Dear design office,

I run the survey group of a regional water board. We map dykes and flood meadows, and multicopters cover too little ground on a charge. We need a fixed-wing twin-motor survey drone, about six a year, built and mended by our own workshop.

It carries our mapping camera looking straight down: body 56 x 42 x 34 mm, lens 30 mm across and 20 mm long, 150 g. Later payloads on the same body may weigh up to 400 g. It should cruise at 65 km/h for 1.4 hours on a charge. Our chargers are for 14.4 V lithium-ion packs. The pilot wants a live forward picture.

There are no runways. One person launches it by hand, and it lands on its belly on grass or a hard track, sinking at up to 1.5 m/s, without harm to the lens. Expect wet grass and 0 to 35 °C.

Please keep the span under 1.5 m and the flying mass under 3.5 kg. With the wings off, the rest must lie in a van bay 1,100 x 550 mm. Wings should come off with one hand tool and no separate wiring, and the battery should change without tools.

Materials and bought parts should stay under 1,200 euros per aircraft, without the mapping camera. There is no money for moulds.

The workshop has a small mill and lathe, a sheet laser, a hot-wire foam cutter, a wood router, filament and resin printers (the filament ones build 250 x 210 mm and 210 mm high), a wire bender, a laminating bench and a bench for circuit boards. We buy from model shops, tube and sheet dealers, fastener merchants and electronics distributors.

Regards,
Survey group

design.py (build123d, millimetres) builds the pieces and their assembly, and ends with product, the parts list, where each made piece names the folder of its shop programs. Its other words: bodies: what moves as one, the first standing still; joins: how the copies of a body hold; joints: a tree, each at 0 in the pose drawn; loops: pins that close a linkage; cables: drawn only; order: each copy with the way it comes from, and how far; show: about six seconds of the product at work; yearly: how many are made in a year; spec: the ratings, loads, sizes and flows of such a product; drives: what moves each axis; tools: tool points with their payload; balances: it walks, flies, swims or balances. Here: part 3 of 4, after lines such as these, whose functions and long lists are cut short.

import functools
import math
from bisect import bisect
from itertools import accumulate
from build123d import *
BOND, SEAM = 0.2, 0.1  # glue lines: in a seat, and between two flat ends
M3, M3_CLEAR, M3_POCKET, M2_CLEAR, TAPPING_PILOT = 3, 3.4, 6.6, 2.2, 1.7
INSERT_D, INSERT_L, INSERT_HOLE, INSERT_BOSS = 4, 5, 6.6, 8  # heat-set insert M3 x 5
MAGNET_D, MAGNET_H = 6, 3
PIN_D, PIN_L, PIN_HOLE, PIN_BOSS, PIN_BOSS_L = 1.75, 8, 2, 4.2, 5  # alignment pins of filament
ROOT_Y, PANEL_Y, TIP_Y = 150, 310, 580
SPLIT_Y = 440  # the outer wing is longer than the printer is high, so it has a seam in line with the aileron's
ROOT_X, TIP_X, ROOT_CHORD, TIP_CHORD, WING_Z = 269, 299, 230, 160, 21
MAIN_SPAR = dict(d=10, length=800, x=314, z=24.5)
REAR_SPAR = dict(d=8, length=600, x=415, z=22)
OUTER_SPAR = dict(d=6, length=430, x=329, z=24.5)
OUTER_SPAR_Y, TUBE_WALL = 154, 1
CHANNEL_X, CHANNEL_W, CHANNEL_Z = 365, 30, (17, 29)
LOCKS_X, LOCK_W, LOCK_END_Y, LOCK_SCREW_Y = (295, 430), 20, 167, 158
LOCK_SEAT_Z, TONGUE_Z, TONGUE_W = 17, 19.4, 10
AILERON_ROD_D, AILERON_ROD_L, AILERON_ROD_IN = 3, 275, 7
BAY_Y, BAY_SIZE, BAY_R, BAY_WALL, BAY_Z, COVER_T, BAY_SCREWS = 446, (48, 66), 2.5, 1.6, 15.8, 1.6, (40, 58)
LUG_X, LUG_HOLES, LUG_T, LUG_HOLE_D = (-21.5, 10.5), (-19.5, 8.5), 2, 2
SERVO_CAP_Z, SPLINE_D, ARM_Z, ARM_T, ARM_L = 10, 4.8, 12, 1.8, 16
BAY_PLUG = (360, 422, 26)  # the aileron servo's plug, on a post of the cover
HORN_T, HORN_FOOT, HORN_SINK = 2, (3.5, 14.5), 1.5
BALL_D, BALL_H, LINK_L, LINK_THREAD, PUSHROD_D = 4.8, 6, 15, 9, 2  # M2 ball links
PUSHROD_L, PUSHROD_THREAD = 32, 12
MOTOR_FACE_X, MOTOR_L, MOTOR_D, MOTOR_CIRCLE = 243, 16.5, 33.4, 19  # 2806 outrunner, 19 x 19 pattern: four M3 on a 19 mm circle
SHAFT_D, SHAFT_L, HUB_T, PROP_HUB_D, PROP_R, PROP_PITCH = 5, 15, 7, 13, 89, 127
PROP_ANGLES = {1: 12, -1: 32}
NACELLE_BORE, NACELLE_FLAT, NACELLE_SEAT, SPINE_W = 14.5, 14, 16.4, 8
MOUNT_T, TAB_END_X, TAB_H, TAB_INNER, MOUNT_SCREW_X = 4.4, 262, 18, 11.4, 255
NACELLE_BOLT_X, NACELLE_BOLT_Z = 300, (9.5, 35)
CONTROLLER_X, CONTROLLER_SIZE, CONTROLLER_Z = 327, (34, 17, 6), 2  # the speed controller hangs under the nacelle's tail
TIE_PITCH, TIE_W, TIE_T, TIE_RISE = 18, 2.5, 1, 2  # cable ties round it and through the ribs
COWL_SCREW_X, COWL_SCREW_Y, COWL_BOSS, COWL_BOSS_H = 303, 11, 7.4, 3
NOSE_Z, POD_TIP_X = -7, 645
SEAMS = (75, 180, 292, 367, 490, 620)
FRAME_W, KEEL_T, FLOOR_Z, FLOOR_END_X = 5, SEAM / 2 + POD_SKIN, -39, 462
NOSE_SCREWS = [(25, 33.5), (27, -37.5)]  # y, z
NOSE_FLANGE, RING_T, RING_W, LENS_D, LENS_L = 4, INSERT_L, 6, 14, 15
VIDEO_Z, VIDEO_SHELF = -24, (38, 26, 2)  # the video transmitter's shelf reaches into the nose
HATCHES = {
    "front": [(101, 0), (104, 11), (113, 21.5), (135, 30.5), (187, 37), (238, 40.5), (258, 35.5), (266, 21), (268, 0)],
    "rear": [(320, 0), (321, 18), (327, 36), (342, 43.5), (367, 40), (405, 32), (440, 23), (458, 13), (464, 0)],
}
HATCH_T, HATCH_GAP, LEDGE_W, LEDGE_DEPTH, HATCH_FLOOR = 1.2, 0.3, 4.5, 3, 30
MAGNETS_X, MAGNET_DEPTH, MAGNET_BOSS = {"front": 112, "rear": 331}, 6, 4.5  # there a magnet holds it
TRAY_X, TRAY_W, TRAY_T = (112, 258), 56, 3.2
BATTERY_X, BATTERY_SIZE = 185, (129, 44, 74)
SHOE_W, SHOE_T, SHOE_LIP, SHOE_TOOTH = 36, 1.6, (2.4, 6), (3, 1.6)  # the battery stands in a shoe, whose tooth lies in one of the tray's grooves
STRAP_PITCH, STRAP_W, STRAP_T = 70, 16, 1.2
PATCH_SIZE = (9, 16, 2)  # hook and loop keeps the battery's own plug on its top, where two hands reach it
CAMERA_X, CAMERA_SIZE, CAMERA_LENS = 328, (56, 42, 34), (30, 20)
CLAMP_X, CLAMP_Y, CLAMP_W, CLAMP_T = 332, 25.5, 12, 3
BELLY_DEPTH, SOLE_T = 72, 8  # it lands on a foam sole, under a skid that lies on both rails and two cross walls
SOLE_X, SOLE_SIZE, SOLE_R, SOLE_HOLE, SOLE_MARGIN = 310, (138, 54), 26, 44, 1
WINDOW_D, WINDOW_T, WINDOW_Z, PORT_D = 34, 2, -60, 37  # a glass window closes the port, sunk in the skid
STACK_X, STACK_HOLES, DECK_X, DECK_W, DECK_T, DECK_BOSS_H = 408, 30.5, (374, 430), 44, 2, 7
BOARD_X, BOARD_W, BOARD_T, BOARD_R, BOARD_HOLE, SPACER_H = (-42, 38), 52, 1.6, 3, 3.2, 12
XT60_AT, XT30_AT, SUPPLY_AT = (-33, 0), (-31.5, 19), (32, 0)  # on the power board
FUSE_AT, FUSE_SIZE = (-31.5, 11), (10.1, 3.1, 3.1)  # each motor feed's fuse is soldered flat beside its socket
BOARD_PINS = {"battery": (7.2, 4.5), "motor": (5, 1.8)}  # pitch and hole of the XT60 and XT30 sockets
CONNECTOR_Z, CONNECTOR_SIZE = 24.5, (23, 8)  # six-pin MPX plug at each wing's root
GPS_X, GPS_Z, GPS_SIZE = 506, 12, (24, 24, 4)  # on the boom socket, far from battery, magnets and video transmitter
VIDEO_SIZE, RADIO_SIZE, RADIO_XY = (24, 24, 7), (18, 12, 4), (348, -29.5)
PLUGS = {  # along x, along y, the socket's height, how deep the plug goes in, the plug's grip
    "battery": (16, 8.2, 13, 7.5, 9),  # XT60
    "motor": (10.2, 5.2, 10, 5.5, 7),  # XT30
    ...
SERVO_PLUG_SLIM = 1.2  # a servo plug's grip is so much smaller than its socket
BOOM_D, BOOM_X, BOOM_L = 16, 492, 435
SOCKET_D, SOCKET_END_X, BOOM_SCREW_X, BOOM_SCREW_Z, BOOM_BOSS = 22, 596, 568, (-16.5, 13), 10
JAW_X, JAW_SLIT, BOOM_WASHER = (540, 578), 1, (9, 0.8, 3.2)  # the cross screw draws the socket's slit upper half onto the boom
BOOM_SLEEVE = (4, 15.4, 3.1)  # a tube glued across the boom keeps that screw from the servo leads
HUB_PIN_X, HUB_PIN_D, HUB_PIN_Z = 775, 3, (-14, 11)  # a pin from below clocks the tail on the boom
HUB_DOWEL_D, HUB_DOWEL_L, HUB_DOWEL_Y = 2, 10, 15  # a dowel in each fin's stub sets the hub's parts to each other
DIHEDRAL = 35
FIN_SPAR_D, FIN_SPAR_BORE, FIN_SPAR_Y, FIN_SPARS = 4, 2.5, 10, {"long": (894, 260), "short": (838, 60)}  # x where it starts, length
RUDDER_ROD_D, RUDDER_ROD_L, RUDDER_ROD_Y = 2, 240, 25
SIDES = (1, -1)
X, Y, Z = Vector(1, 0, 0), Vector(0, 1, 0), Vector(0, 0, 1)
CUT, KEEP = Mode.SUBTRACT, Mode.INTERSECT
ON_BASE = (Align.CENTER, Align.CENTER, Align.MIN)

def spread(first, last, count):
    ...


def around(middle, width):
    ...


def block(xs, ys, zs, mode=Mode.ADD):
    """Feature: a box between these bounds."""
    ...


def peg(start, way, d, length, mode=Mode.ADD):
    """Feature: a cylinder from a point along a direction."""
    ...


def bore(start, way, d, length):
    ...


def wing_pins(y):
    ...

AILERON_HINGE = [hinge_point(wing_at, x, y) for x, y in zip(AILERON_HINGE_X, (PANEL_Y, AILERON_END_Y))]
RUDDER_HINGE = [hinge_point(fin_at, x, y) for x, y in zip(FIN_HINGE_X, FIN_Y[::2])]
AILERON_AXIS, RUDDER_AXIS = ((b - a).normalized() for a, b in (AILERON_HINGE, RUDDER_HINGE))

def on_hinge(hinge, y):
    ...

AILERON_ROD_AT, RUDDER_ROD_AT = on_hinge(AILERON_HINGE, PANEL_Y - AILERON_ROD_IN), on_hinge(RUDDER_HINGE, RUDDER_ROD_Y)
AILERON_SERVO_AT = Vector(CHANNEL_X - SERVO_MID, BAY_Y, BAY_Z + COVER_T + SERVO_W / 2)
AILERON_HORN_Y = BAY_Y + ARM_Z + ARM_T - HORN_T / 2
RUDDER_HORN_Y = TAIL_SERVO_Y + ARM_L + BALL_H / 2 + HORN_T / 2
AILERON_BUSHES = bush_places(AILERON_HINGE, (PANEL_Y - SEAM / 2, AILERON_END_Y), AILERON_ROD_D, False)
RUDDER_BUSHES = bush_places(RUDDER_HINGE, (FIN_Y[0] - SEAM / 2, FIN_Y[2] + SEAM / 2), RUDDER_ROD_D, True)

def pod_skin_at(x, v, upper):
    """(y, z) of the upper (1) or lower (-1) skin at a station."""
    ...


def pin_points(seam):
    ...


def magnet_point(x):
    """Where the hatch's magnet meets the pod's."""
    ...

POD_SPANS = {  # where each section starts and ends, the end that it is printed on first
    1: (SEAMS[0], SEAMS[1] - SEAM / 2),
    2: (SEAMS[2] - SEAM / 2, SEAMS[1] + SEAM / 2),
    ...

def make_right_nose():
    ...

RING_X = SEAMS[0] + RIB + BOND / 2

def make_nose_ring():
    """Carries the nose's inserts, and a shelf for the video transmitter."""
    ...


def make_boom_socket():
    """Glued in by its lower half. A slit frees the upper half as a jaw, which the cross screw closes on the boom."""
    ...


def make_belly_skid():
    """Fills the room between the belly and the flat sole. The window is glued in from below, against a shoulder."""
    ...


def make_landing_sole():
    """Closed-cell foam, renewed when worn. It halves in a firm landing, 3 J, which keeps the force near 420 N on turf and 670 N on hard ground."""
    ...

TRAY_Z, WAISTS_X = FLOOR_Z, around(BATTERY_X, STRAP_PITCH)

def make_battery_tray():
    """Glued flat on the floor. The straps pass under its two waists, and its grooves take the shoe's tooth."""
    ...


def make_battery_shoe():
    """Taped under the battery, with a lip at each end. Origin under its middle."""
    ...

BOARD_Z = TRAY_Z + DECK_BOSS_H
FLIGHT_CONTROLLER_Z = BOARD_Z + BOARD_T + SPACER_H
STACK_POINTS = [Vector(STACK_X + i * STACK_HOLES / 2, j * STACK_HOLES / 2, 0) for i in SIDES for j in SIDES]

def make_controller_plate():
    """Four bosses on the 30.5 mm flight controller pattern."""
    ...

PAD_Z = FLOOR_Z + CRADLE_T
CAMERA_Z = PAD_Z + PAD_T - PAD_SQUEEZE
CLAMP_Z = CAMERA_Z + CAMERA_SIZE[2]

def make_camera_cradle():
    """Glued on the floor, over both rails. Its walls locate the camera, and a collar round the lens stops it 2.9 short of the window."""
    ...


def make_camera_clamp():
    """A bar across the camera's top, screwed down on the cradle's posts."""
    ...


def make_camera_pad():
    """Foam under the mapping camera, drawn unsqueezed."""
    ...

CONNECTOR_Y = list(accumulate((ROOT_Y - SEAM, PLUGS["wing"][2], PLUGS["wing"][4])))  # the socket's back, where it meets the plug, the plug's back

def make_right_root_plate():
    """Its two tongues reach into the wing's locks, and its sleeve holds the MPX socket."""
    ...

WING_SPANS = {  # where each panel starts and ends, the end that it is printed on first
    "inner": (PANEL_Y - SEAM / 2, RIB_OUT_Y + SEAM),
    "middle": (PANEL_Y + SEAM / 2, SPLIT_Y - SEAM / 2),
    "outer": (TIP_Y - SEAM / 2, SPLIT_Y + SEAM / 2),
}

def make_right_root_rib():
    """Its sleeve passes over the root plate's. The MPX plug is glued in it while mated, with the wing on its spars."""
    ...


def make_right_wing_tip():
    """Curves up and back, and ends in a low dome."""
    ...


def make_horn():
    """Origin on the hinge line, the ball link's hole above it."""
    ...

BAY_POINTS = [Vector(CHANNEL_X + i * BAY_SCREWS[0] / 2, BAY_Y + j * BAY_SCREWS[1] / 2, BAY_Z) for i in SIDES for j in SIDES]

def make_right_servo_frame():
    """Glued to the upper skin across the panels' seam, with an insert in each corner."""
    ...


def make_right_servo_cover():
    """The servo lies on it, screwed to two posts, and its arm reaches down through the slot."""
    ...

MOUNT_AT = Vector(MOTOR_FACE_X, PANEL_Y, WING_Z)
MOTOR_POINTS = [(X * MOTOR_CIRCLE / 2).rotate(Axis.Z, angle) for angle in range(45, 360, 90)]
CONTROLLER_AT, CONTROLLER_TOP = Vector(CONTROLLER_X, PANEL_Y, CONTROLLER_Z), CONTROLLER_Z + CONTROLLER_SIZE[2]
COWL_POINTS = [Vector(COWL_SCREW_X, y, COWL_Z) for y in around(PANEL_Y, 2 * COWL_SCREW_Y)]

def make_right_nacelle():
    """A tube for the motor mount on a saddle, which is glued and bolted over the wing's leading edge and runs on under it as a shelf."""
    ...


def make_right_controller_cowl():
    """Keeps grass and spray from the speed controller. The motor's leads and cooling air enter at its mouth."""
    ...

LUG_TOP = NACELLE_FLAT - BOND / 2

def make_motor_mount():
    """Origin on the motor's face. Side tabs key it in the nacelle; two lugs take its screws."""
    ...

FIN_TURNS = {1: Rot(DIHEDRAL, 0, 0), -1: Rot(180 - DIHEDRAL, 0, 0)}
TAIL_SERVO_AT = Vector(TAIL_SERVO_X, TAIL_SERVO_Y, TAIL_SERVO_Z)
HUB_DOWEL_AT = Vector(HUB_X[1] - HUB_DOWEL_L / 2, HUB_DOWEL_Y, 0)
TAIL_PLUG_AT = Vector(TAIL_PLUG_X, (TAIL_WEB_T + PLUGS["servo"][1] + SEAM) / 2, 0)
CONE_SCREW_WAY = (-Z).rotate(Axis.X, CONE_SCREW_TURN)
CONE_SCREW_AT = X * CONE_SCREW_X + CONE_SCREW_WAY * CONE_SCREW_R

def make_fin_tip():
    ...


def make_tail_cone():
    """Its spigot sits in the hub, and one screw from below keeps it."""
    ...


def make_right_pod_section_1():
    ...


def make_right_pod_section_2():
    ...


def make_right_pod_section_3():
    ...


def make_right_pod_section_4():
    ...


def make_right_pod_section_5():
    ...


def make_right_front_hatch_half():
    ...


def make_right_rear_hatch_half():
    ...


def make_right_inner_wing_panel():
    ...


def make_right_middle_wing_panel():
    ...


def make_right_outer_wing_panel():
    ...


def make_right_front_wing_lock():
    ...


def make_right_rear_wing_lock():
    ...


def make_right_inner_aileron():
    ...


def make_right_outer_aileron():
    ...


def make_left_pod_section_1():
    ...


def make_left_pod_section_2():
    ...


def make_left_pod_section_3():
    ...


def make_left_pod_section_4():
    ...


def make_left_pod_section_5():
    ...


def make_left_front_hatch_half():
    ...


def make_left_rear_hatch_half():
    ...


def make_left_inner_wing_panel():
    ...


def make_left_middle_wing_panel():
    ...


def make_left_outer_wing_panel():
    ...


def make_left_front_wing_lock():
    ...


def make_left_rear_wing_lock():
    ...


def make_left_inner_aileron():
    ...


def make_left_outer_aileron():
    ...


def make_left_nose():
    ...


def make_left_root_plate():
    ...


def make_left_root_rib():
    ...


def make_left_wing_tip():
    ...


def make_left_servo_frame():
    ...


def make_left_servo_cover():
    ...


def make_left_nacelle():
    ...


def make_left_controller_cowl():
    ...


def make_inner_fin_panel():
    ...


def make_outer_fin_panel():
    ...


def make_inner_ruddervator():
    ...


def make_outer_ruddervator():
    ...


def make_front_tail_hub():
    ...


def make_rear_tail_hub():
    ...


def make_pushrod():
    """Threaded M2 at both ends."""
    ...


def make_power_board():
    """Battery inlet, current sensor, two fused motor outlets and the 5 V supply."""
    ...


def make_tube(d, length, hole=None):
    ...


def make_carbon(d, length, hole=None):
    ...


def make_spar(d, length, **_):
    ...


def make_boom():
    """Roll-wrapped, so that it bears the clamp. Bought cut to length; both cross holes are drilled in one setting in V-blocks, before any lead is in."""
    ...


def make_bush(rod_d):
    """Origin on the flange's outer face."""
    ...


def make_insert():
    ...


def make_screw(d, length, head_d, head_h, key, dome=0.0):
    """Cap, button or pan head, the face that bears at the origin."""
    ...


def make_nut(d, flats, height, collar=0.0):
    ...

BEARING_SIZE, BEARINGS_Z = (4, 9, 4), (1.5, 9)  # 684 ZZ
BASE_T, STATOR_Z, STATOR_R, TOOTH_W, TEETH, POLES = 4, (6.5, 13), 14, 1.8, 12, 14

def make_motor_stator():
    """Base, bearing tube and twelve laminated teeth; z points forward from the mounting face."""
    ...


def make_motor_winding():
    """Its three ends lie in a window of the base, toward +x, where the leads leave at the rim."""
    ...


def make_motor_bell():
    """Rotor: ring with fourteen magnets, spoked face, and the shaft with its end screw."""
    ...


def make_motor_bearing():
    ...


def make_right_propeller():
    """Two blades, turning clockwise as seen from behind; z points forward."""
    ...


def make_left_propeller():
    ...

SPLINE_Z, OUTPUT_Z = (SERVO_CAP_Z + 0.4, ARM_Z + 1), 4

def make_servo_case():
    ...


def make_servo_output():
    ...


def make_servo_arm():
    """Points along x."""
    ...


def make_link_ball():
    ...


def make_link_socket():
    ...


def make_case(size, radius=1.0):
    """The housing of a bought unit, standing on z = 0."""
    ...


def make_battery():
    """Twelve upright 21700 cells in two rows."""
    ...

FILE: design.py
def make_band(size, low, width, thick, radius):
    """A strap or tie as it lies round a unit that stands on z = 0, and through what carries it at the height low."""
    with BuildPart() as band:
        with BuildSketch(Plane.YZ) as loop:
            for grow, mode in ((thick, Mode.ADD), (0, CUT)):
                with BuildSketch(mode=mode) as outline, Locations((0, low - grow)):
                    Rectangle(size[1] + 2 * grow, size[2] - low + 2 * grow, align=(Align.CENTER, Align.MIN))
                    fillet(outline.vertices().group_by(Axis.Y)[-1], radius + grow)
        extrude(loop.sketch, width / 2, both=True)
    return band.part


def make_strap():
    return make_band(BATTERY_SIZE, STRAP_T + 2 * BOND - TRAY_T - SHOE_T, STRAP_W, STRAP_T, 3)


def make_cable_tie():
    """Origin on the speed controller's face that bears on the ribs; z points away from them."""
    with BuildPart() as tie:
        add(make_band(CONTROLLER_SIZE, -TIE_RISE, TIE_W, TIE_T, 1.5))
        block(around(0, TIE_W + 2), (CONTROLLER_SIZE[1] / 2 + TIE_T / 2, CONTROLLER_SIZE[1] / 2 + 4), (0, 4))
    return tie.part


def make_mapping_camera():
    with BuildPart() as camera:
        add(make_case(CAMERA_SIZE, 4))
        peg((0, 0, 0), -Z, *CAMERA_LENS)
        bore((0, 0, -CAMERA_LENS[1]), Z, CAMERA_LENS[0] - 6, 1.5)
    return camera.part


NOSE_CAMERA_X, NOSE_CAMERA_SIZE = 1.5, (19, 19, 16)


def make_nose_camera():
    """A 19 mm micro camera, its lens's front at the origin."""
    with BuildPart() as camera:
        peg((0, 0, 0), Z, LENS_D, LENS_L)
        with Locations((0, 0, LENS_L)):
            add(make_case(NOSE_CAMERA_SIZE, 2))
        bore((0, 0, 0), Z, LENS_D - 4, 0.8)
    return camera.part


def make_radio(size, aerial):
    """A shielded module with a stub aerial on top."""
    with BuildPart() as radio:
        add(make_case(size))
        peg((size[0] / 4, 0, size[2]), Z, *aerial)
    return radio.part


def make_satellite_receiver():
    with BuildPart() as receiver:
        add(make_case(GPS_SIZE, 2))
        block(around(0, 18), around(0, 18), (GPS_SIZE[2], GPS_SIZE[2] + 4))
    return receiver.part


def make_speed_controller():
    """A lacquered board with its capacitor, in a sleeve."""
    with BuildPart() as controller:
        Box(*CONTROLLER_SIZE, align=ON_BASE)
        fillet(controller.edges().filter_by(Axis.X), 1.5)
        peg((CONTROLLER_SIZE[0] / 2 - 3.5, -5.5, CONTROLLER_SIZE[2] / 2 - 1), Y, 6.3, 11)
    return controller.part


def plug_outline(kind, grow):
    """The housing of a plug, or the nose that enters its socket. Two cut corners key it; on XT60 and XT30 they lie at minus, toward +x."""
    long, wide = PLUGS[kind][:2]
    with BuildSketch() as outline:
        Rectangle(long + grow, wide + grow)
        if kind in BOARD_PINS:
            chamfer(outline.vertices().group_by(Axis.X)[-1], (wide + grow) / 4)
        elif grow < -1.2:
            chamfer(outline.vertices().group_by(Axis.X if long < wide else Axis.Y)[0], min(long, wide) / 5)
    return outline.sketch


def plug_nose(kind, mode, tight=0.0):
    """Feature: the part of a plug that enters its socket."""
    high, deep = PLUGS[kind][2:4]
    extrude(Pos(0, 0, high) * plug_outline(kind, tight - 1.4), -deep, mode=mode)


def make_socket(kind, pins=False):
    with BuildPart() as socket:
        extrude(plug_outline(kind, 0), PLUGS[kind][2])
        plug_nose(kind, CUT)
        if pins:
            pitch, hole = BOARD_PINS[kind]
            for x in around(0, pitch):
                peg((x, 0, 0), -Z, hole - BOND, BOARD_T + 1)
    return socket.part


def make_plug(kind):
    """Origin under its socket."""
    high, _, grip = PLUGS[kind][2:]
    with BuildPart() as plug:
        extrude(Pos(0, 0, high) * plug_outline(kind, -SERVO_PLUG_SLIM * (kind == "servo")), grip)
        plug_nose(kind, Mode.ADD, 0.03 * (kind != "wing"))
    return plug.part


HEADER_POINTS = [Vector(13.5, y, BOARD_T) for y in spread(-8.5, 8.5, 6)]  # left throttle, aileron, tail; right tail, aileron, throttle
SIGNAL_POINTS = [Vector(x, y, BOARD_T) for x, y in ((-16, 5), (-16, -5), (-5, 14), (4, -14))]  # satellites, video, mapping camera, radio
SUPPLY_POINT = Vector(4.5, 0, BOARD_T)


def make_flight_controller():
    with BuildPart() as controller:
        with BuildSketch():
            RectangleRounded(38, 38, 3)
            with GridLocations(STACK_HOLES, STACK_HOLES, 2, 2):
                Circle(BOARD_HOLE / 2, mode=CUT)
        extrude(amount=BOARD_T)
        for x, y, size in ((-6, 0, 10), (5, 13, 4)):
            block(around(x, size), around(y, size), (BOARD_T, BOARD_T + 1.4))
        with Locations(*SIGNAL_POINTS):
            add(make_socket("signal"))
        with Locations(SUPPLY_POINT):
            add(make_socket("supply"))
        block(around(HEADER_POINTS[0].X, PLUGS["servo"][0]), around(0, 21), (BOARD_T, BOARD_T + PLUGS["servo"][2]))
        with BuildPart(mode=Mode.PRIVATE) as pocket:
            plug_nose("servo", Mode.ADD)
        with Locations(*HEADER_POINTS):
            add(pocket.part, mode=CUT)
    return controller.part


# ---------------------------------------------------------------- places

LIFT = Pos(0, 0, BELLY_DEPTH)  # the landing sole lies on the floor


def flip(vector, side):
    vector = Vector(vector)
    return Vector(vector.X, vector.Y * side, vector.Z)


def world(point, side=1):
    return flip(point, side) + Z * BELLY_DEPTH


def place(origin, z_dir=Z, x_dir=None, side=1):
    """Where a copy stands, given for the right side."""
    z_dir = Vector(z_dir).normalized()
    x_dir = Vector(x_dir or (Z if abs(z_dir.X) > 0.9 else X))
    return Plane(world(origin, side), x_dir=flip(x_dir - z_dir * x_dir.dot(z_dir), side), z_dir=flip(z_dir, side)).location


def on_fin(vector):
    return Vector(vector).rotate(Axis.X, DIHEDRAL)


FIN_OUT, FIN_UP, FIN_ALONG = on_fin(Y), on_fin(Z), on_fin(RUDDER_AXIS)


class Linkage:
    """A servo, its arm, the pushrod and the horn of one control surface, given for the right side."""

    def __init__(self, name, side, servo, shaft, arm, horn, horn_way, stud, hinge):
        self.name, self.side, self.servo, self.shaft, self.arm = name, side, servo, shaft, arm
        self.horn, self.horn_way, self.hinge = horn, horn_way, hinge
        self.studs = (shaft, stud)  # from the arm and from the horn toward their balls
        self.plates = (ARM_T, HORN_T)
        self.balls = (servo + arm * ARM_L + shaft * (ARM_Z + ARM_T + BALL_H / 2), horn + horn_way * ARM_L + stud * (HORN_T + BALL_H) / 2)
        self.rod = (self.balls[1] - self.balls[0]).normalized()

    def at(self, origin, z_dir, x_dir=None):
        return place(origin, z_dir, x_dir, self.side)

    def on_servo(self, x=0.0, z=0.0, x_dir=X):
        return self.at(self.servo + X * x + self.shaft * z, self.shaft, x_dir)

    def on_studs(self, heights, way=1):
        return [self.at(ball + stud * height, stud * way) for ball, stud, height in zip(self.balls, self.studs, heights)]

    def sockets(self):
        return [self.at(ball, stud - self.rod * stud.dot(self.rod), self.rod * way) for ball, stud, way in zip(self.balls, self.studs, SIDES)]


HAND = {1: "Right", -1: "Left"}
LINKAGES = [
    *[Linkage(f"{HAND[s].lower()} aileron", s, AILERON_SERVO_AT, Y, -Z, on_hinge(AILERON_HINGE, AILERON_HORN_Y), -Z, Y, AILERON_AXIS) for s in SIDES],
    *[Linkage(f"{HAND[s].lower()} ruddervator", s, on_fin(TAIL_SERVO_AT), FIN_UP, FIN_OUT, on_fin(on_hinge(RUDDER_HINGE, RUDDER_HORN_Y)), FIN_UP, -FIN_OUT, FIN_ALONG) for s in SIDES],
]

def on_motor(side, z=0.0, turned=False):
    return place(MOUNT_AT - X * z, -X, Y.rotate(Axis.X, PROP_ANGLES[side]) if turned else -Z, side)


def fin_spar_places(name):
    return [place(on_fin((FIN_SPARS[name][0], FIN_SPAR_Y, 0)), FIN_ALONG, side=s) for s in SIDES]


def both(points, z_dir=Z, x_dir=None):
    return [place(point, z_dir, x_dir, s) for s in SIDES for point in points]


MAGNET_POINTS = [magnet_point(x) for x in MAGNETS_X.values()]
PIN_POINTS = [point - X * PIN_L / 2 for seam in SEAMS[1:5] for point in pin_points(seam)]
WING_PIN_POINTS = [point - Y * PIN_L / 2 for y in (SPLIT_Y, TIP_Y) for point in wing_pins(y)]
BATTERY_AT = Vector(BATTERY_X, 0, TRAY_Z + TRAY_T + SHOE_T)
CAMERA_AT = Vector(CAMERA_X, 0, CAMERA_Z)
PATCH_AT = BATTERY_AT + Z * BATTERY_SIZE[2]
PACK_PLUG_AT = PATCH_AT + Vector(PLUGS["battery"][2] + PLUGS["battery"][4] / 2, 0, PATCH_SIZE[2] + PLUGS["battery"][1] / 2)
VIDEO_AT = Vector(RING_X - VIDEO_SHELF[0] + VIDEO_SIZE[0] / 2 + 1, 0, VIDEO_Z + BOND / 2)
GPS_AT, RADIO_AT = Vector(GPS_X, 0, GPS_Z + BOND / 2), Vector(*RADIO_XY, FLOOR_Z)
PHASE_PLUG_AT, FEED_PLUG_AT, THROTTLE_PLUG_AT = (CONTROLLER_AT + Vector(way * CONTROLLER_SIZE[0] / 2, y, CONTROLLER_SIZE[2] / 2) for way, y in ((-1, 0), (1, 2.8), (1, -5.2)))
CONNECTOR_AT = Vector(CHANNEL_X, CONNECTOR_Y[0], CONNECTOR_Z)
FLIGHT_CONTROLLER_AT = Vector(STACK_X, 0, FLIGHT_CONTROLLER_Z)
BATTERY_PLUG_AT, MOTOR_PLUG_AT, SUPPLY_PLUG_AT, MOTOR_FUSE_AT = (Vector(STACK_X + x, y, BOARD_Z + BOARD_T) for x, y in (XT60_AT, XT30_AT, SUPPLY_AT, FUSE_AT))

if __name__ == "__main__":
    insert, magnet = make_insert(), make_tube(MAGNET_D, MAGNET_H)
    button_screw = make_screw(M3, 8, 5.7, 1.65, 2, 1.3)
    cap_screw = functools.cache(lambda length: make_screw(M3, length, 5.5, 3, 2.5))
    link_screw, link_nut, jam_nut = make_screw(2, 12, 3.8, 2, 1.5), make_nut(2, 4, 1.6, 0.6), make_nut(2, 4, 1.6)
    lug_screw, arm_screw = make_screw(1.7, 7, 3.2, 1.4, None, 0.6), make_screw(2, 5, 4, 1.6, None, 0.8)
    motor_mount, horn, pushrod = make_motor_mount(), make_horn(), make_pushrod()
    inner_fin, outer_fin, fin_tip = make_inner_fin_panel(), make_outer_fin_panel(), make_fin_tip()
    inner_ruddervator, outer_ruddervator = make_inner_ruddervator(), make_outer_ruddervator()
    stator, winding, bell, bearing = make_motor_stator(), make_motor_winding(), make_motor_bell(), make_motor_bearing()
    servo_case, servo_output, servo_arm = make_servo_case(), make_servo_output(), make_servo_arm()
    link_ball, link_socket, strap, tie = make_link_ball(), make_link_socket(), make_strap(), make_cable_tie()
    plug, socket = ({kind: make(kind) for kind in PLUGS} for make in (make_plug, make_socket))
    fins = [LIFT * turn for turn in FIN_TURNS.values()]
    assembly = Compound(children=[
        LIFT * make_right_pod_section_3(),  # Right pod section 3-1
        LIFT * make_left_pod_section_3(),  # Left pod section 3-1
        LIFT * make_right_pod_section_1(),  # Right pod section 1-1
        LIFT * make_left_pod_section_1(),  # Left pod section 1-1
        LIFT * make_right_pod_section_2(),  # Right pod section 2-1
        LIFT * make_left_pod_section_2(),  # Left pod section 2-1
        LIFT * make_right_pod_section_4(),  # Right pod section 4-1
        LIFT * make_left_pod_section_4(),  # Left pod section 4-1
        LIFT * make_right_pod_section_5(),  # Right pod section 5-1
        LIFT * make_left_pod_section_5(),  # Left pod section 5-1
        LIFT * make_right_nose(),  # Right nose-1
        LIFT * make_left_nose(),  # Left nose-1
        LIFT * make_right_front_hatch_half(),  # Right front hatch half-1
        LIFT * make_left_front_hatch_half(),  # Left front hatch half-1
        LIFT * make_right_rear_hatch_half(),  # Right rear hatch half-1
        LIFT * make_left_rear_hatch_half(),  # Left rear hatch half-1
        LIFT * make_right_root_plate(),  # Right root plate-1
        LIFT * make_left_root_plate(),  # Left root plate-1
        LIFT * make_right_root_rib(),  # Right root rib-1
        LIFT * make_left_root_rib(),  # Left root rib-1
        LIFT * make_right_inner_wing_panel(),  # Right inner wing panel-1
        LIFT * make_left_inner_wing_panel(),  # Left inner wing panel-1
        LIFT * make_right_middle_wing_panel(),  # Right middle wing panel-1
        LIFT * make_left_middle_wing_panel(),  # Left middle wing panel-1
        LIFT * make_right_outer_wing_panel(),  # Right outer wing panel-1
        LIFT * make_left_outer_wing_panel(),  # Left outer wing panel-1
        LIFT * make_right_wing_tip(),  # Right wing tip-1
        LIFT * make_left_wing_tip(),  # Left wing tip-1
        LIFT * make_right_front_wing_lock(),  # Right front wing lock-1
        LIFT * make_left_front_wing_lock(),  # Left front wing lock-1
        LIFT * make_right_rear_wing_lock(),  # Right rear wing lock-1
        LIFT * make_left_rear_wing_lock(),  # Left rear wing lock-1
        LIFT * make_right_inner_aileron(),  # Right inner aileron-1
        LIFT * make_left_inner_aileron(),  # Left inner aileron-1
        LIFT * make_right_outer_aileron(),  # Right outer aileron-1
        LIFT * make_left_outer_aileron(),  # Left outer aileron-1
        LIFT * make_right_servo_frame(),  # Right servo frame-1
        LIFT * make_left_servo_frame(),  # Left servo frame-1
        LIFT * make_right_servo_cover(),  # Right servo cover-1
        LIFT * make_left_servo_cover(),  # Left servo cover-1
        LIFT * make_right_nacelle(),  # Right nacelle-1
        LIFT * make_left_nacelle(),  # Left nacelle-1
        LIFT * make_nose_ring(),  # Nose ring-1
        LIFT * make_battery_tray(),  # Battery tray-1
        LIFT * make_controller_plate(),  # Controller plate-1
        LIFT * make_boom_socket(),  # Boom socket-1
        LIFT * make_belly_skid(),  # Belly skid-1
        place((SOLE_X, 0, -BELLY_DEPTH)) * make_landing_sole(),  # Landing sole-1
        place((CAMERA_X, 0, WINDOW_Z)) * make_tube(WINDOW_D, WINDOW_T),  # Camera window-1
        *[at * make_tube(PIN_D, PIN_L) for at in both(PIN_POINTS, X)],  # Alignment pin
        *[at * make_tube(PIN_D, PIN_L) for at in both(WING_PIN_POINTS, Y)],  # Wing pin
        *[at * insert for at in both([(RING_X, y, z) for y, z in NOSE_SCREWS], -X)],  # Nose insert
        *[at * cap_screw(10) for at in both([(SEAMS[0] - NOSE_FLANGE, y, z) for y, z in NOSE_SCREWS], -X)],  # Nose screw
        *[place(point - Z * MAGNET_H) * magnet for point in MAGNET_POINTS],  # Pod magnet
        *[place(point) * magnet for point in MAGNET_POINTS],  # Hatch magnet
        place((MAIN_SPAR["x"], -MAIN_SPAR["length"] / 2, MAIN_SPAR["z"]), Y) * make_spar(**MAIN_SPAR),  # Main spar-1
        place((REAR_SPAR["x"], -REAR_SPAR["length"] / 2, REAR_SPAR["z"]), Y) * make_spar(**REAR_SPAR),  # Rear spar-1
        *[at * make_spar(**OUTER_SPAR) for at in both([(OUTER_SPAR["x"], OUTER_SPAR_Y, OUTER_SPAR["z"])], Y)],  # Outer spar
        *[at * insert for at in both([(x, LOCK_SCREW_Y, TONGUE_Z + INSERT_L) for x in LOCKS_X])],  # Tongue insert
        *[at * button_screw for at in both([(x, LOCK_SCREW_Y, LOCK_SEAT_Z) for x in LOCKS_X], -Z)],  # Lock screw
        *[at * make_carbon(AILERON_ROD_D, AILERON_ROD_L) for at in both([AILERON_ROD_AT], AILERON_AXIS)],  # Aileron hinge rod
        *[place(at, way, side=s) * make_bush(AILERON_ROD_D) for s in SIDES for at, way in AILERON_BUSHES],  # Aileron bush
        *[at * insert for at in both([point + Z * COVER_T for point in BAY_POINTS], -Z)],  # Frame insert
        *[at * button_screw for at in both(BAY_POINTS, -Z)],  # Cover screw
        *[at * insert for at in both([(NACELLE_BOLT_X, PANEL_Y, NACELLE_BOLT_Z[0])], -Z)],  # Nacelle insert
        *[at * cap_screw(25) for at in both([(NACELLE_BOLT_X, PANEL_Y, NACELLE_BOLT_Z[1])])],  # Nacelle bolt
        LIFT * make_right_controller_cowl(),  # Right controller cowl-1
        LIFT * make_left_controller_cowl(),  # Left controller cowl-1
        *[at * insert for at in both([point + Z * COWL_BOSS_H for point in COWL_POINTS], -Z)],  # Cowl insert
        *[at * button_screw for at in both(COWL_POINTS, -Z)],  # Cowl screw
        *[at * motor_mount for at in both([MOUNT_AT])],  # Motor mount
        *[place((MOUNT_SCREW_X, PANEL_Y, WING_Z + way * LUG_TOP), Z * way, side=s) * insert for s in SIDES for way in SIDES],  # Mount insert
        *[place((MOUNT_SCREW_X, PANEL_Y, WING_Z + way * NACELLE_SEAT), Z * way, side=s) * button_screw for s in SIDES for way in SIDES],  # Mount screw
        *[at * button_screw for at in both([MOUNT_AT + Vector(MOUNT_T, point.X, point.Y) for point in MOTOR_POINTS], X)],  # Motor screw
        *[on_motor(s) * stator for s in SIDES],  # Motor stator
        *[on_motor(s) * winding for s in SIDES],  # Motor winding
        *[on_motor(s, z) * bearing for s in SIDES for z in BEARINGS_Z],  # Motor bearing
        *[on_motor(s, turned=True) * bell for s in SIDES],  # Motor bell
        on_motor(1, MOTOR_L, True) * make_right_propeller(),  # Right propeller-1
        on_motor(-1, MOTOR_L, True) * make_left_propeller(),  # Left propeller-1
        *[on_motor(s, MOTOR_L + HUB_T) * make_nut(SHAFT_D, 8, 4.7, 1.5) for s in SIDES],  # Propeller nut
        place((BOOM_X, 0, 0), X) * make_boom(),  # Boom-1
        place((BOOM_SCREW_X, 0, -BOOM_SLEEVE[1] / 2)) * make_tube(*BOOM_SLEEVE),  # Boom sleeve-1
        place((BOOM_SCREW_X, 0, BOOM_SCREW_Z[0]), -Z) * insert,  # Boom insert-1
        place((BOOM_SCREW_X, 0, BOOM_SCREW_Z[1])) * make_tube(*BOOM_WASHER),  # Boom washer-1
        place((BOOM_SCREW_X, 0, BOOM_SCREW_Z[1] + BOOM_WASHER[1])) * cap_screw(30),  # Boom screw-1
        LIFT * make_front_tail_hub(),  # Front tail hub-1
        LIFT * make_rear_tail_hub(),  # Rear tail hub-1
        place((HUB_PIN_X, 0, HUB_PIN_Z[0])) * make_carbon(HUB_PIN_D, HUB_PIN_Z[1] - HUB_PIN_Z[0]),  # Hub pin-1
        *[at * make_carbon(HUB_DOWEL_D, HUB_DOWEL_L) for at in both([on_fin(HUB_DOWEL_AT)], X)],  # Hub dowel
        LIFT * make_tail_cone(),  # Tail cone-1
        place(CONE_SCREW_AT, CONE_SCREW_WAY) * make_screw(2.2, 6.5, 4.2, 1.8, None, 0.9),  # Cone screw-1
        *[at * inner_fin for at in fins],  # Inner fin panel
        *[at * outer_fin for at in fins],  # Outer fin panel
        *[at * fin_tip for at in fins],  # Fin tip
        *[at * inner_ruddervator for at in fins],  # Inner ruddervator
        *[at * outer_ruddervator for at in fins],  # Outer ruddervator
        *[at * make_carbon(FIN_SPAR_D, FIN_SPARS["long"][1], FIN_SPAR_BORE) for at in fin_spar_places("long")],  # Long fin spar
        *[at * make_carbon(FIN_SPAR_D, FIN_SPARS["short"][1], FIN_SPAR_BORE) for at in fin_spar_places("short")],  # Short fin spar
        *[at * make_carbon(RUDDER_ROD_D, RUDDER_ROD_L) for at in both([on_fin(RUDDER_ROD_AT)], FIN_ALONG)],  # Ruddervator hinge rod
        *[place(on_fin(at), on_fin(way), side=s) * make_bush(RUDDER_ROD_D) for s in SIDES for at, way in RUDDER_BUSHES],  # Ruddervator bush
        *[k.on_servo() * servo_case for k in LINKAGES],  # Servo case
        *[k.on_servo() * servo_output for k in LINKAGES],  # Servo output
        *[k.on_servo(x_dir=k.arm) * servo_arm for k in LINKAGES],  # Servo arm
        *[k.on_servo(z=ARM_Z + ARM_T) * arm_screw for k in LINKAGES],  # Arm screw
        *[k.on_servo(x, LUG_T) * lug_screw for k in LINKAGES for x in LUG_HOLES],  # Servo screw
        *[k.at(k.horn, k.horn_way, X) * horn for k in LINKAGES],  # Horn
        *[k.at((k.balls[0] + k.balls[1]) / 2, k.rod.cross(k.shaft), k.rod) * pushrod for k in LINKAGES],  # Pushrod
        *[at * Pos(LINK_L, 0, 0) * Rot(0, 90, 0) * jam_nut for k in LINKAGES for at in k.sockets()],  # Jam nut
        *[at * link_socket for k in LINKAGES for at in k.sockets()],  # Link socket
        *[at * link_ball for k in LINKAGES for at in k.on_studs((0, 0))],  # Link ball
        *[at * link_screw for k in LINKAGES for at in k.on_studs((BALL_H / 2, BALL_H / 2))],  # Link screw
        *[at * link_nut for k in LINKAGES for at in k.on_studs([-BALL_H / 2 - t for t in k.plates], -1)],  # Link nut
        place((BATTERY_X, 0, TRAY_Z + TRAY_T)) * make_battery_shoe(),  # Battery shoe-1
        place(BATTERY_AT) * make_battery(),  # Battery-1
        *[place((x, 0, BATTERY_AT.Z)) * strap for x in WAISTS_X],  # Battery strap
        place(PATCH_AT) * make_case(PATCH_SIZE),  # Plug patch-1
        place(PACK_PLUG_AT, -X, Y) * plug["battery"],  # Pack plug-1
        place(PACK_PLUG_AT, -X, Y) * socket["battery"],  # Pack socket-1
        *[place(point + Z * BOARD_Z) * insert for point in STACK_POINTS],  # Plate insert
        place((STACK_X, 0, BOARD_Z)) * make_power_board(),  # Power board-1
        *[place(point + Z * (BOARD_Z + BOARD_T)) * make_tube(6, SPACER_H, BOARD_HOLE) for point in STACK_POINTS],  # Spacer
        place(FLIGHT_CONTROLLER_AT) * make_flight_controller(),  # Flight controller-1
        *[place(point + Z * (FLIGHT_CONTROLLER_Z + BOARD_T)) * cap_screw(20) for point in STACK_POINTS],  # Stack screw
        place(BATTERY_PLUG_AT) * make_socket("battery", pins=True),  # Battery socket-1
        place(BATTERY_PLUG_AT) * plug["battery"],  # Battery plug-1
        *[at * make_socket("motor", pins=True) for at in both([MOTOR_PLUG_AT])],  # Motor supply socket
        *[at * plug["motor"] for at in both([MOTOR_PLUG_AT])],  # Motor supply plug
        *[at * make_case(FUSE_SIZE, 0.3) for at in both([MOTOR_FUSE_AT])],  # Motor fuse
        place(SUPPLY_PLUG_AT) * socket["supply"],  # Avionics socket-1
        *[place(point) * plug["supply"] for point in (SUPPLY_PLUG_AT, FLIGHT_CONTROLLER_AT + SUPPLY_POINT)],  # Avionics plug
        *[place(FLIGHT_CONTROLLER_AT + point) * plug["servo"] for point in HEADER_POINTS],  # Servo plug
        *[place(FLIGHT_CONTROLLER_AT + point) * plug["signal"] for point in SIGNAL_POINTS],  # Signal plug
        *[at * socket["wing"] for at in both([CONNECTOR_AT], Y)],  # Wing socket
        *[at * plug["wing"] for at in both([CONNECTOR_AT], Y)],  # Wing plug
        *[at * socket["phase"] for at in both([PHASE_PLUG_AT], -X, Y)],  # Phase socket
        *[at * plug["phase"] for at in both([PHASE_PLUG_AT], -X, Y)],  # Phase plug
        *[at * socket["servo"] for at in both([BAY_PLUG], X) + both([TAIL_PLUG_AT], X)],  # Extension socket
        *[at * plug["servo"] for at in both([BAY_PLUG], X) + both([TAIL_PLUG_AT], X)],  # Extension plug
        *[at * make_speed_controller() for at in both([CONTROLLER_AT])],  # Speed controller
        *[place((x, PANEL_Y, CONTROLLER_TOP), -Z, X * s, s) * tie for s in SIDES for x in around(CONTROLLER_X, TIE_PITCH)],  # Cable tie
        *[at * socket["motor"] for at in both([FEED_PLUG_AT], X, Y)],  # Feed socket
        *[at * plug["motor"] for at in both([FEED_PLUG_AT], X, Y)],  # Feed plug
        *[at * socket["servo"] for at in both([THROTTLE_PLUG_AT], X)],  # Throttle socket
        *[at * plug["servo"] for at in both([THROTTLE_PLUG_AT], X)],  # Throttle plug
        place(RADIO_AT) * make_radio(RADIO_SIZE, (3, 6)),  # Radio receiver-1
        place(GPS_AT) * make_satellite_receiver(),  # Satellite receiver-1
        place(VIDEO_AT) * make_radio(VIDEO_SIZE, (5, 22)),  # Video transmitter-1
        place((NOSE_CAMERA_X, 0, NOSE_Z), X) * make_nose_camera(),  # Nose camera-1
        LIFT * make_camera_cradle(),  # Camera cradle-1
        *[at * insert for at in both([(CLAMP_X, CLAMP_Y, CLAMP_Z)])],  # Cradle insert
        place((CAMERA_X, 0, PAD_Z)) * make_camera_pad(),  # Camera pad-1
        place(CAMERA_AT) * make_mapping_camera(),  # Mapping camera-1
        place((CLAMP_X, 0, CLAMP_Z)) * make_camera_clamp(),  # Camera clamp-1
        *[at * button_screw for at in both([(CLAMP_X, CLAMP_Y, CLAMP_Z + CLAMP_T)])],  # Camera screw
    ])


# ---------------------------------------------------------------- the product

WHITE, BLUE, SEE_THROUGH, GREY, CARBON = "#e9e9e7 plastic", "#8f96b4 plastic", "#565b78 clear plastic", "#b4b4b2 plastic", "#a9a778 plastic"
SHELL = FITTING = "PETG"


def made(name, material, finish):
    return {name: {"folder": name.lower().replace(" ", "_"), "material": material, "finish": finish}}


def handed(names, material, right, left):
    return {k: v for name in names for hand, finish in (("Right", right), ("Left", left)) for k, v in made(f"{hand} {name}", material, finish).items()}


def bought(name, finish, material, grams, threads=()):
    """A unit of several materials goes by that of its case or board."""
    return {"bought": name, "finish": finish, "material": material, "grams": grams, **({"threads": list(threads)} if threads else {})}


def thread(d, pitch, start, end, male=False):
    return {"male": male, "d": d, "pitch": pitch, "from": list(start), "to": list(end)}


def carbon(d, hole, length):
    """Carbon is bought cut to length; it weighs 1.55 g a cubic centimetre."""
    name = f"carbon fibre tube {d} x {hole} x {length}" if hole else f"carbon fibre rod {d} x {length}"
    return bought(name, CARBON, "carbon fibre", round(math.pi / 4 * (d * d - hole * hole) * length * 0.00155, 2))


MOTOR = "brushless outrunner motor 2806, 1300 rpm/V, 14.4 V 25 A 350 W, sensorless, on two 684 ZZ ball bearings"
SERVO = "micro servo 12 g, 5 V, 0.2 N m, metal gears 280:1, with potentiometer"
BALL_LINK = "ball link M2, 4.8 mm ball"
PIECES = {
    **handed([f"pod section {k}" for k in range(1, 5)] + [f"{name} wing panel" for name in WING_SPANS], SHELL, WHITE, SEE_THROUGH),
    **handed(["nose", "pod section 5", "wing tip", "inner aileron", "outer aileron"], SHELL, WHITE, BLUE),
    **handed(["front hatch half", "rear hatch half"], SHELL, WHITE, WHITE),
    **handed(["root plate", "root rib", "front wing lock", "rear wing lock", "servo frame", "servo cover"], FITTING, WHITE, WHITE),
    **handed(["nacelle", "controller cowl"], FITTING, GREY, GREY),
    **{k: v for name in ("Nose ring", "Battery tray", "Controller plate", "Boom socket", "Belly skid", "Motor mount", "Horn", "Front tail hub", "Rear tail hub") for k, v in made(name, FITTING, GREY).items()},
    **{k: v for name in ("Battery shoe", "Camera cradle", "Camera clamp") for k, v in made(name, FITTING, GREY).items()},
    **{k: v for name in ("Tail cone", "Inner fin panel", "Outer fin panel", "Fin tip", "Inner ruddervator", "Outer ruddervator") for k, v in made(name, SHELL, GREY).items()},
    **made("Pushrod", "stainless steel 304", "stainless steel"),
    **made("Camera pad", "foam", "black foam"),
    **made("Landing sole", "foam", "black foam"),
    **made("Power board", "FR4", "green"),
    **{name: carbon(spar["d"], spar["d"] - 2 * TUBE_WALL, spar["length"]) for name, spar in (("Main spar", MAIN_SPAR), ("Rear spar", REAR_SPAR), ("Outer spar", OUTER_SPAR))},
    **{f"{name.title()} fin spar": carbon(FIN_SPAR_D, FIN_SPAR_BORE, length) for name, (_, length) in FIN_SPARS.items()},
    "Boom": carbon(BOOM_D, BOOM_D - 2 * TUBE_WALL, BOOM_L),
    "Aileron hinge rod": carbon(AILERON_ROD_D, 0, AILERON_ROD_L),
    "Ruddervator hinge rod": carbon(RUDDER_ROD_D, 0, RUDDER_ROD_L),
    "Hub pin": carbon(HUB_PIN_D, 0, HUB_PIN_Z[1] - HUB_PIN_Z[0]),
    "Hub dowel": carbon(HUB_DOWEL_D, 0, HUB_DOWEL_L),
    "Boom sleeve": bought("brass tube 4 x 3.1 x 15.4", "brass", "brass", 0.7),
    "Aileron bush": bought("flanged brass bush 3 x 4 x 5", "brass", "brass", 0.25),
    "Ruddervator bush": bought("flanged brass bush 2 x 3 x 5", "brass", "brass", 0.2),
    **{name: bought("PETG filament 1.75 x 8", WHITE, "PETG", 0.03) for name in ("Alignment pin", "Wing pin")},
    **{f"{name} insert": {"bought": "INSERT M3x5"} for name in ("Nose", "Tongue", "Frame", "Nacelle", "Mount", "Cowl", "Boom", "Plate", "Cradle")},
    # The M3 screws and the arm screws carry a nylon locking patch, as liquid thread lock crazes PETG
    **{f"{name} screw": {"bought": "ISO7380 M3x8"} for name in ("Lock", "Cover", "Mount", "Motor", "Cowl", "Camera")},
    **{name: {"bought": f"ISO4762 M3x{length}"} for name, length in (("Nose screw", 10), ("Stack screw", 20), ("Nacelle bolt", 25), ("Boom screw", 30))},
    "Arm screw": {"bought": "ISO7045 M2x5"},
    "Link screw": {"bought": "ISO4762 M2x12"},
    "Link nut": {"bought": "ISO10511 M2"},
    "Jam nut": {"bought": "ISO4032 M2"},
    "Servo screw": {"bought": "TAPPING 1.7x7"},
    "Cone screw": {"bought": "TAPPING 2.2x6.5"},
    **{f"{name} magnet": {"bought": "MAGNET 6x3"} for name in ("Pod", "Hatch")},
    "Propeller nut": {"bought": "ISO7040 M5"},
    "Spacer": bought("nylon spacer 6 x 3.2 x 12", "black plastic", "PA6", 0.3),
    "Boom washer": bought("large washer ISO 7093 M3, 9 x 3.2 x 0.8, stainless", "stainless steel", "stainless steel 304", 0.4),
    "Camera window": bought("optical glass window 34 x 2, anti-reflection coated", "clear", "glass", 4.5),
    "Cable tie": bought("cable tie 2.5 x 100, UV-resistant", "black plastic", "PA6", 0.3),
    "Plug patch": bought("self-adhesive hook-and-loop patch 16 x 9", "black fabric", "fabric", 0.2),
    "Motor stator": bought(MOTOR, "dark grey paint", "aluminium", 16, [thread(M3, 0.5, p, p + Z * BASE_T) for p in MOTOR_POINTS]),
    "Motor winding": bought(MOTOR, "copper", "copper", 10),
    "Motor bearing": bought(MOTOR, "steel", "steel", 1),
    "Motor bell": bought(MOTOR, "#7d84a6 paint", "steel", 20, [thread(SHAFT_D, 0.8, Z * (MOTOR_L + 5), Z * (MOTOR_L + SHAFT_L), True)]),
    "Right propeller": bought("propeller 7 x 5 inch, two blades, clockwise", "#6e6e6e plastic", "PA6-GF30", 7),
    "Left propeller": bought("propeller 7 x 5 inch, two blades, counter-clockwise", "#6e6e6e plastic", "PA6-GF30", 7),
    "Servo case": bought(SERVO, "black plastic", "ABS", 11),
    "Servo output": bought(SERVO, "brass", "brass", 1, [thread(2, 0.4, Z * SPLINE_Z[1], Z * (SPLINE_Z[1] - 5.5))]),
    "Servo arm": bought("servo arm 16 mm, 20 teeth", "#8c8c8c plastic", "PA6", 0.4),
    "Link ball": bought(BALL_LINK, "brass", "brass", 0.3),
    "Link socket": bought(BALL_LINK, "black plastic", "PA6", 0.2, [thread(2, 0.4, X * LINK_L, X * (LINK_L - LINK_THREAD))]),
    "Battery": bought("lithium-ion battery pack 4S3P 21700, 14.4 V 13.5 Ah 194 Wh, 70 A, with protection board and thermistor", "#3c5a9a plastic", "PVC", 850),
    "Battery strap": bought("hook-and-loop strap 16 x 300", "black fabric", "fabric", 4),
    "Flight controller": bought("flight controller F405 wing, 30.5 mm holes, 5 V 1.5 W, with gyroscope, accelerometer, barometer and its own 5 V 2 A and 9 V regulators", "#1d2a24 plastic", "FR4", 16),
    "Speed controller": bought("brushless speed controller 35 A, 14.4 V, with capacitor", "black plastic", "FR4", 11),
    "Radio receiver": bought("radio receiver 2.4 GHz, 5 V 0.5 W", "black plastic", "FR4", 2),
    "Satellite receiver": bought("satellite receiver with compass, 5 V 0.2 W", "#c9b48a plastic", "FR4", 10),
    "Video transmitter": bought("video transmitter 5.8 GHz, 9 V 2 W, with aerial", "black paint", "aluminium", 12),
    "Nose camera": bought("micro camera 19 mm, 5 V 0.6 W", "black plastic", "ABS", 8),
    "Mapping camera": bought("mapping camera 24 MP with lens, 5 V 3 W", "black paint", "aluminium", 150),
    "Battery socket": bought("XT60 board socket, 60 A", "yellow plastic", "PA6", 4),
    **{f"{name} plug": bought("XT60 plug, 60 A", "yellow plastic", "PA6", 4) for name in ("Battery", "Pack")},
    "Pack socket": bought("XT60 socket, 60 A", "yellow plastic", "PA6", 4),
    "Motor supply socket": bought("XT30 board socket, 30 A", "yellow plastic", "PA6", 1),
    "Motor fuse": bought("surface-mount fuse 30 A, 10.1 x 3.1 x 3.1", "white plastic", "ceramic", 0.3),
    **{f"{name} plug": bought("XT30 plug, 30 A", "yellow plastic", "PA6", 1) for name in ("Motor supply", "Feed")},
    "Feed socket": bought("XT30 socket, 30 A", "yellow plastic", "PA6", 1),
    "Avionics socket": bought("JST XH board socket, 6 ways, 3 A a pin", "white plastic", "PA6", 0.6),
    "Avionics plug": bought("JST XH plug, 6 ways, 3 A a pin", "white plastic", "PA6", 0.4),
    **{f"{name} plug": bought("servo plug, 3 ways, 3 A", "black plastic", "PA6", 0.4) for name in ("Servo", "Extension", "Throttle")},
    **{f"{name} socket": bought("servo extension socket, 3 ways, 3 A", "black plastic", "PA6", 0.5) for name in ("Extension", "Throttle")},
    "Phase socket": bought("MR30 socket, 3 ways, 30 A", "yellow plastic", "PA6", 1.2),
    "Phase plug": bought("MR30 plug, 3 ways, 30 A", "yellow plastic", "PA6", 1.2),
    "Signal plug": bought("JST GH plug, 6 ways", "white plastic", "PA6", 0.2),
    "Wing socket": bought("MPX socket, 6 ways, 35 A a pin", "green plastic", "PA6", 2.5),
    "Wing plug": bought("MPX plug, 6 ways, 35 A a pin", "green plastic", "PA6", 2.5),
}
PIECES["Pushrod"]["threads"] = [thread(2, 0.4, X * way * PUSHROD_L / 2, X * way * (PUSHROD_L / 2 - PUSHROD_THREAD), True) for way in SIDES]


def nth(name, k, each=1):
    """The k-th set of so many copies, counted from 0."""
    return [f"{name}-{k * each + i + 1}" for i in range(each)]


def put(copies, way=None, travel=30, **more):
    step = {"put": [copies] if isinstance(copies, str) else list(copies), **more}
    return {**step, "from": list(way), "travel": travel} if way is not None else step


def group(name, *steps):
    return {"group": name, "steps": [s for step in steps for s in (step if isinstance(step, list) else [step])]}


def aside(name, way, travel, *steps):
    """Built apart, then brought in."""
    return [group(name, *steps), put(f"@{name}", way, travel)]


def joined(how, first, *others):
    return [[first, other, how] for other in others]

def rod_steps(k):
    rod = flip(LINKAGES[k].rod, LINKAGES[k].side)
    ends = [put([socket, ball], rod * -way, 12) for socket, ball, way in zip(nth("Link socket", k, 2), nth("Link ball", k, 2), SIDES)]
    return [put(nth("Pushrod", k)), *[put(nut, rod * -way, 14) for nut, way in zip(nth("Jam nut", k, 2), SIDES)], *ends]


def ball_steps(k, end):
    """Screws a ball to the servo's arm (0) or to the horn (1)."""
    stud = flip(LINKAGES[k].studs[end], LINKAGES[k].side)
    return [put(nth("Link screw", k, 2)[end], stud, 13), put(nth("Link nut", k, 2)[end], -stud, 5)]


def pod_half(k, side):
    """Steps and joins of one half of the pod."""
    section = {n: f"{HAND[side]} pod section {n}-1" for n in POD_SPANS}
    plate, inserts, socket, out = f"{HAND[side]} root plate-1", nth("Tongue insert", k, 2), f"Wing socket-{k + 1}", Y * side
    steps, joins = [put(section[3])], []
    for seam, new, way in ((2, 2, -X), (1, 1, -X), (3, 4, X), (4, 5, X)):
        pins = nth("Alignment pin", 4 * k + seam - 1, 2)
        steps += [put(pins, way, 10), put(section[new], way, 20)]
        joins += joined("glue", section[seam], section[seam + 1], *pins)
    steps += aside(f"{HAND[side].lower()} root plate", out, 30, put(plate), put(inserts, Z, 8), put(socket, out, 15))
    joins += joined("glue", plate, section[2], section[3], section[4], socket) + joined("press", plate, *inserts)
    return group(f"{HAND[side].lower()} pod half", steps), joins


def wing(k, side):
    """Steps and joins of one wing."""
    hand, out = HAND[side], Y * side
    own = lambda name: f"{hand} {name}-1"
    one = lambda name: f"{name}-{k + 1}"
    inner, middle, outer = (own(f"{name} wing panel") for name in WING_SPANS)
    locks, tag = [own("front wing lock"), own("rear wing lock")], hand.lower()
    motor = [one("Motor stator"), one("Motor winding"), *nth("Motor bearing", k, 2), one("Motor bell")]
    mount_inserts, mount_screws, frame_inserts = nth("Mount insert", k, 2), nth("Mount screw", k, 2), nth("Frame insert", k, 4)
    seam_pins, tip_pins, ties = nth("Wing pin", 2 * k, 2), nth("Wing pin", 2 * k + 1, 2), nth("Cable tie", k, 2)
    bushes, cowl_inserts, hinge = nth("Aileron bush", k, 2), nth("Cowl insert", k, 2), flip(AILERON_AXIS, side)
    controller, plugs = one("Speed controller"), {"Phase": -X, "Feed": X, "Throttle": X}
    steps = group(
        f"{tag} wing",
        put(inner),
        put(one("Outer spar"), out, 170),
        put(middle, out, 280),
        put(seam_pins, out, 10),
        put(outer, out, 150),
        aside(f"{tag} servo frame", -Z, 30, put(own("servo frame")), put(frame_inserts, -Z, 8)),
        aside(
            f"{tag} aileron", X, 70,
            put(own("inner aileron")), put(own("outer aileron"), out, 10), put(one("Horn"), -Z, 12), put(bushes[0], -hinge, 8), put(bushes[1], hinge, 8),
        ),
        put(one("Aileron hinge rod"), hinge, 290),
        put(tip_pins, out, 10),
        put(own("wing tip"), out, 15),
        aside(f"{tag} root rib", -out, 30, put(own("root rib")), put(one("Wing plug"), -out, 25), put(locks, out, 10)),
        aside(f"{tag} nacelle", -X, 70, put(own("nacelle")), put([one("Nacelle insert"), *cowl_inserts], -Z, 8)),
        put(one("Nacelle bolt"), Z, 30),
        aside(
            f"{tag} motor", -X, 25,
            put(one("Motor mount")), put(mount_inserts[0], Z, 8), put(mount_inserts[1], -Z, 8), put(motor, -X, 10), put(nth("Motor screw", k, 4), X, 25),
        ),
        put(mount_screws[0], Z, 12),
        put(mount_screws[1], -Z, 12),
        aside(f"{tag} speed controller", -Z, 15, put(controller), [put(one(f"{name} socket"), way, 10) for name, way in plugs.items()]),
        put(ties, in_place="tied"),
        [put(one(f"{name} plug"), way, 7) for name, way in plugs.items()],
        put(own("controller cowl"), -Z, 25),
        put(nth("Cowl screw", k, 2), -Z, 12),
        aside(
            f"{tag} servo cover", -Z, 30,
            put(own("servo cover")),
            aside(f"{tag} aileron servo", Z, 30, put([one("Servo case"), one("Servo output")]), put(one("Servo arm"), out, 10), put(one("Arm screw"), out, 10)),
            put(nth("Servo screw", k, 2), out, 10),
            put(one("Extension socket"), Z, 10), put(one("Extension plug"), X, 10),
        ),
        put(nth("Cover screw", k, 4), -Z, 12),
        aside(f"{tag} aileron pushrod", out, 12, rod_steps(k)),
        ball_steps(k, 0),
        ball_steps(k, 1),
    )
    joins = [
        *joined("glue", inner, middle, own("root rib"), one("Outer spar"), own("nacelle"), one("Aileron hinge rod"), *locks),
        *joined("glue", middle, outer, one("Outer spar"), own("nacelle"), own("servo frame"), *seam_pins),
        *joined("glue", outer, own("wing tip"), one("Outer spar"), own("servo frame"), one("Aileron hinge rod"), *tip_pins),
        *joined("glue", own("root rib"), one("Wing plug"), *locks),
        *joined("glue", own("outer aileron"), own("inner aileron"), one("Horn"), bushes[1]),
        *joined("glue", own("inner aileron"), bushes[0]),
        *joined("press", own("servo frame"), *frame_inserts),
        *joined("press", own("nacelle"), one("Nacelle insert"), *cowl_inserts),
        *joined("press", one("Motor mount"), *mount_inserts),
        *joined("solder", controller, *[one(f"{name} socket") for name in plugs]),
        *[join for tie in ties for join in joined("tie", tie, controller, own("nacelle"))],
        *joined("glue", one("Extension socket"), own("servo cover")),
        *[[one(f"{name} socket"), one(f"{name} plug"), "press"] for name in (*plugs, "Extension")],
    ]
    return steps, joins


def fin(k, side):
    """Steps and joins of one fin."""
    one = lambda name: f"{name}-{k + 1}"
    up, along, tag, link = flip(FIN_UP, side), flip(FIN_ALONG, side), HAND[side].lower(), k + 2
    bushes, (socket,), (plug,) = nth("Ruddervator bush", k, 2), nth("Extension socket", link), nth("Extension plug", link)
    steps = [
        put(socket, X, 25),
        put(nth("Servo case", link) + nth("Servo output", link), up, 30),
        put(nth("Servo screw", link, 2), up, 12),
        put(plug, X, 20),
        put([one("Long fin spar"), one("Short fin spar")], along, 30),
        put(one("Inner fin panel"), along, 240),
        put(one("Outer fin panel"), along, 120),
        group(
            f"{tag} ruddervator",
            put(one("Inner ruddervator")), put(one("Outer ruddervator"), along, 10), put(nth("Horn", link), up, 12), put(bushes[0], -along, 8), put(bushes[1], along, 8),
        ),
        put(f"@{tag} ruddervator", path=[along * 2, X * 50]),
        put(one("Ruddervator hinge rod"), along, 240),
        put(one("Fin tip"), along, 25),
        *aside(f"{tag} ruddervator pushrod", up, 20, rod_steps(link), put(nth("Servo arm", link), -up, 10), ball_steps(link, 0)),
        put(nth("Arm screw", link), up, 10),
        *ball_steps(link, 1),
    ]
    joins = [
        *joined("glue", one("Inner fin panel"), "Front tail hub-1", "Rear tail hub-1", one("Outer fin panel"), one("Long fin spar"), one("Short fin spar")),
        *joined("glue", one("Long fin spar"), "Rear tail hub-1", one("Outer fin panel"), one("Fin tip")),
        *joined("glue", one("Short fin spar"), "Front tail hub-1"),
        *joined("glue", one("Fin tip"), one("Outer fin panel"), one("Ruddervator hinge rod")),
        *joined("glue", one("Ruddervator hinge rod"), "Rear tail hub-1"),
        *joined("glue", one("Inner ruddervator"), one("Outer ruddervator"), *nth("Horn", link), bushes[0]),
        *joined("glue", one("Outer ruddervator"), bushes[1]),
        *joined("glue", one("Hub dowel"), "Front tail hub-1", "Rear tail hub-1"),
        [socket, "Rear tail hub-1", "glue"],
        [socket, plug, "press"],
    ]
    return steps, joins


def hatch(k, name):
    """Steps and joins of one hatch."""
    right, left = (f"{hand} {name} hatch half-1" for hand in HAND.values())
    magnet, back = f"Hatch magnet-{k + 1}", HATCHES[name][-1][0]
    heel, ahead = (world((x, 0, pod_skin_at(x, 0, 1)[1] - HATCH_T)) for x in (back, back - LEDGE_W))
    steps = [
        group(f"{name} hatch", put(right), put(left, -Y, 10), put(magnet, -Z, 8)),
        put(f"@{name} hatch", turn={"at": heel, "axis": Y, "angle": 8}, path=[ahead - heel, [0, 0, 20]]),
    ]
    return steps, joined("glue", right, left, magnet) + [[left, magnet, "glue"], [magnet, f"Pod magnet-{k + 1}", "magnet"]]


def sections(*numbers):
    return [f"{hand} pod section {n}-1" for n in numbers for hand in HAND.values()]


HALVES, WINGS, FINS = ([part(k, side) for k, side in enumerate(SIDES)] for part in (pod_half, wing, fin))
LIDS = [hatch(k, name) for k, name in enumerate(HATCHES)]
BOARD_SOCKETS = ["Battery socket-1", *nth("Motor supply socket", 0, 2), "Avionics socket-1"]
BOARD_PLUGS = [name.replace("socket", "plug") for name in BOARD_SOCKETS]
CONTROLLER_PLUGS = nth("Servo plug", 0, len(HEADER_POINTS)) + nth("Signal plug", 0, len(SIGNAL_POINTS)) + ["Avionics plug-2"]
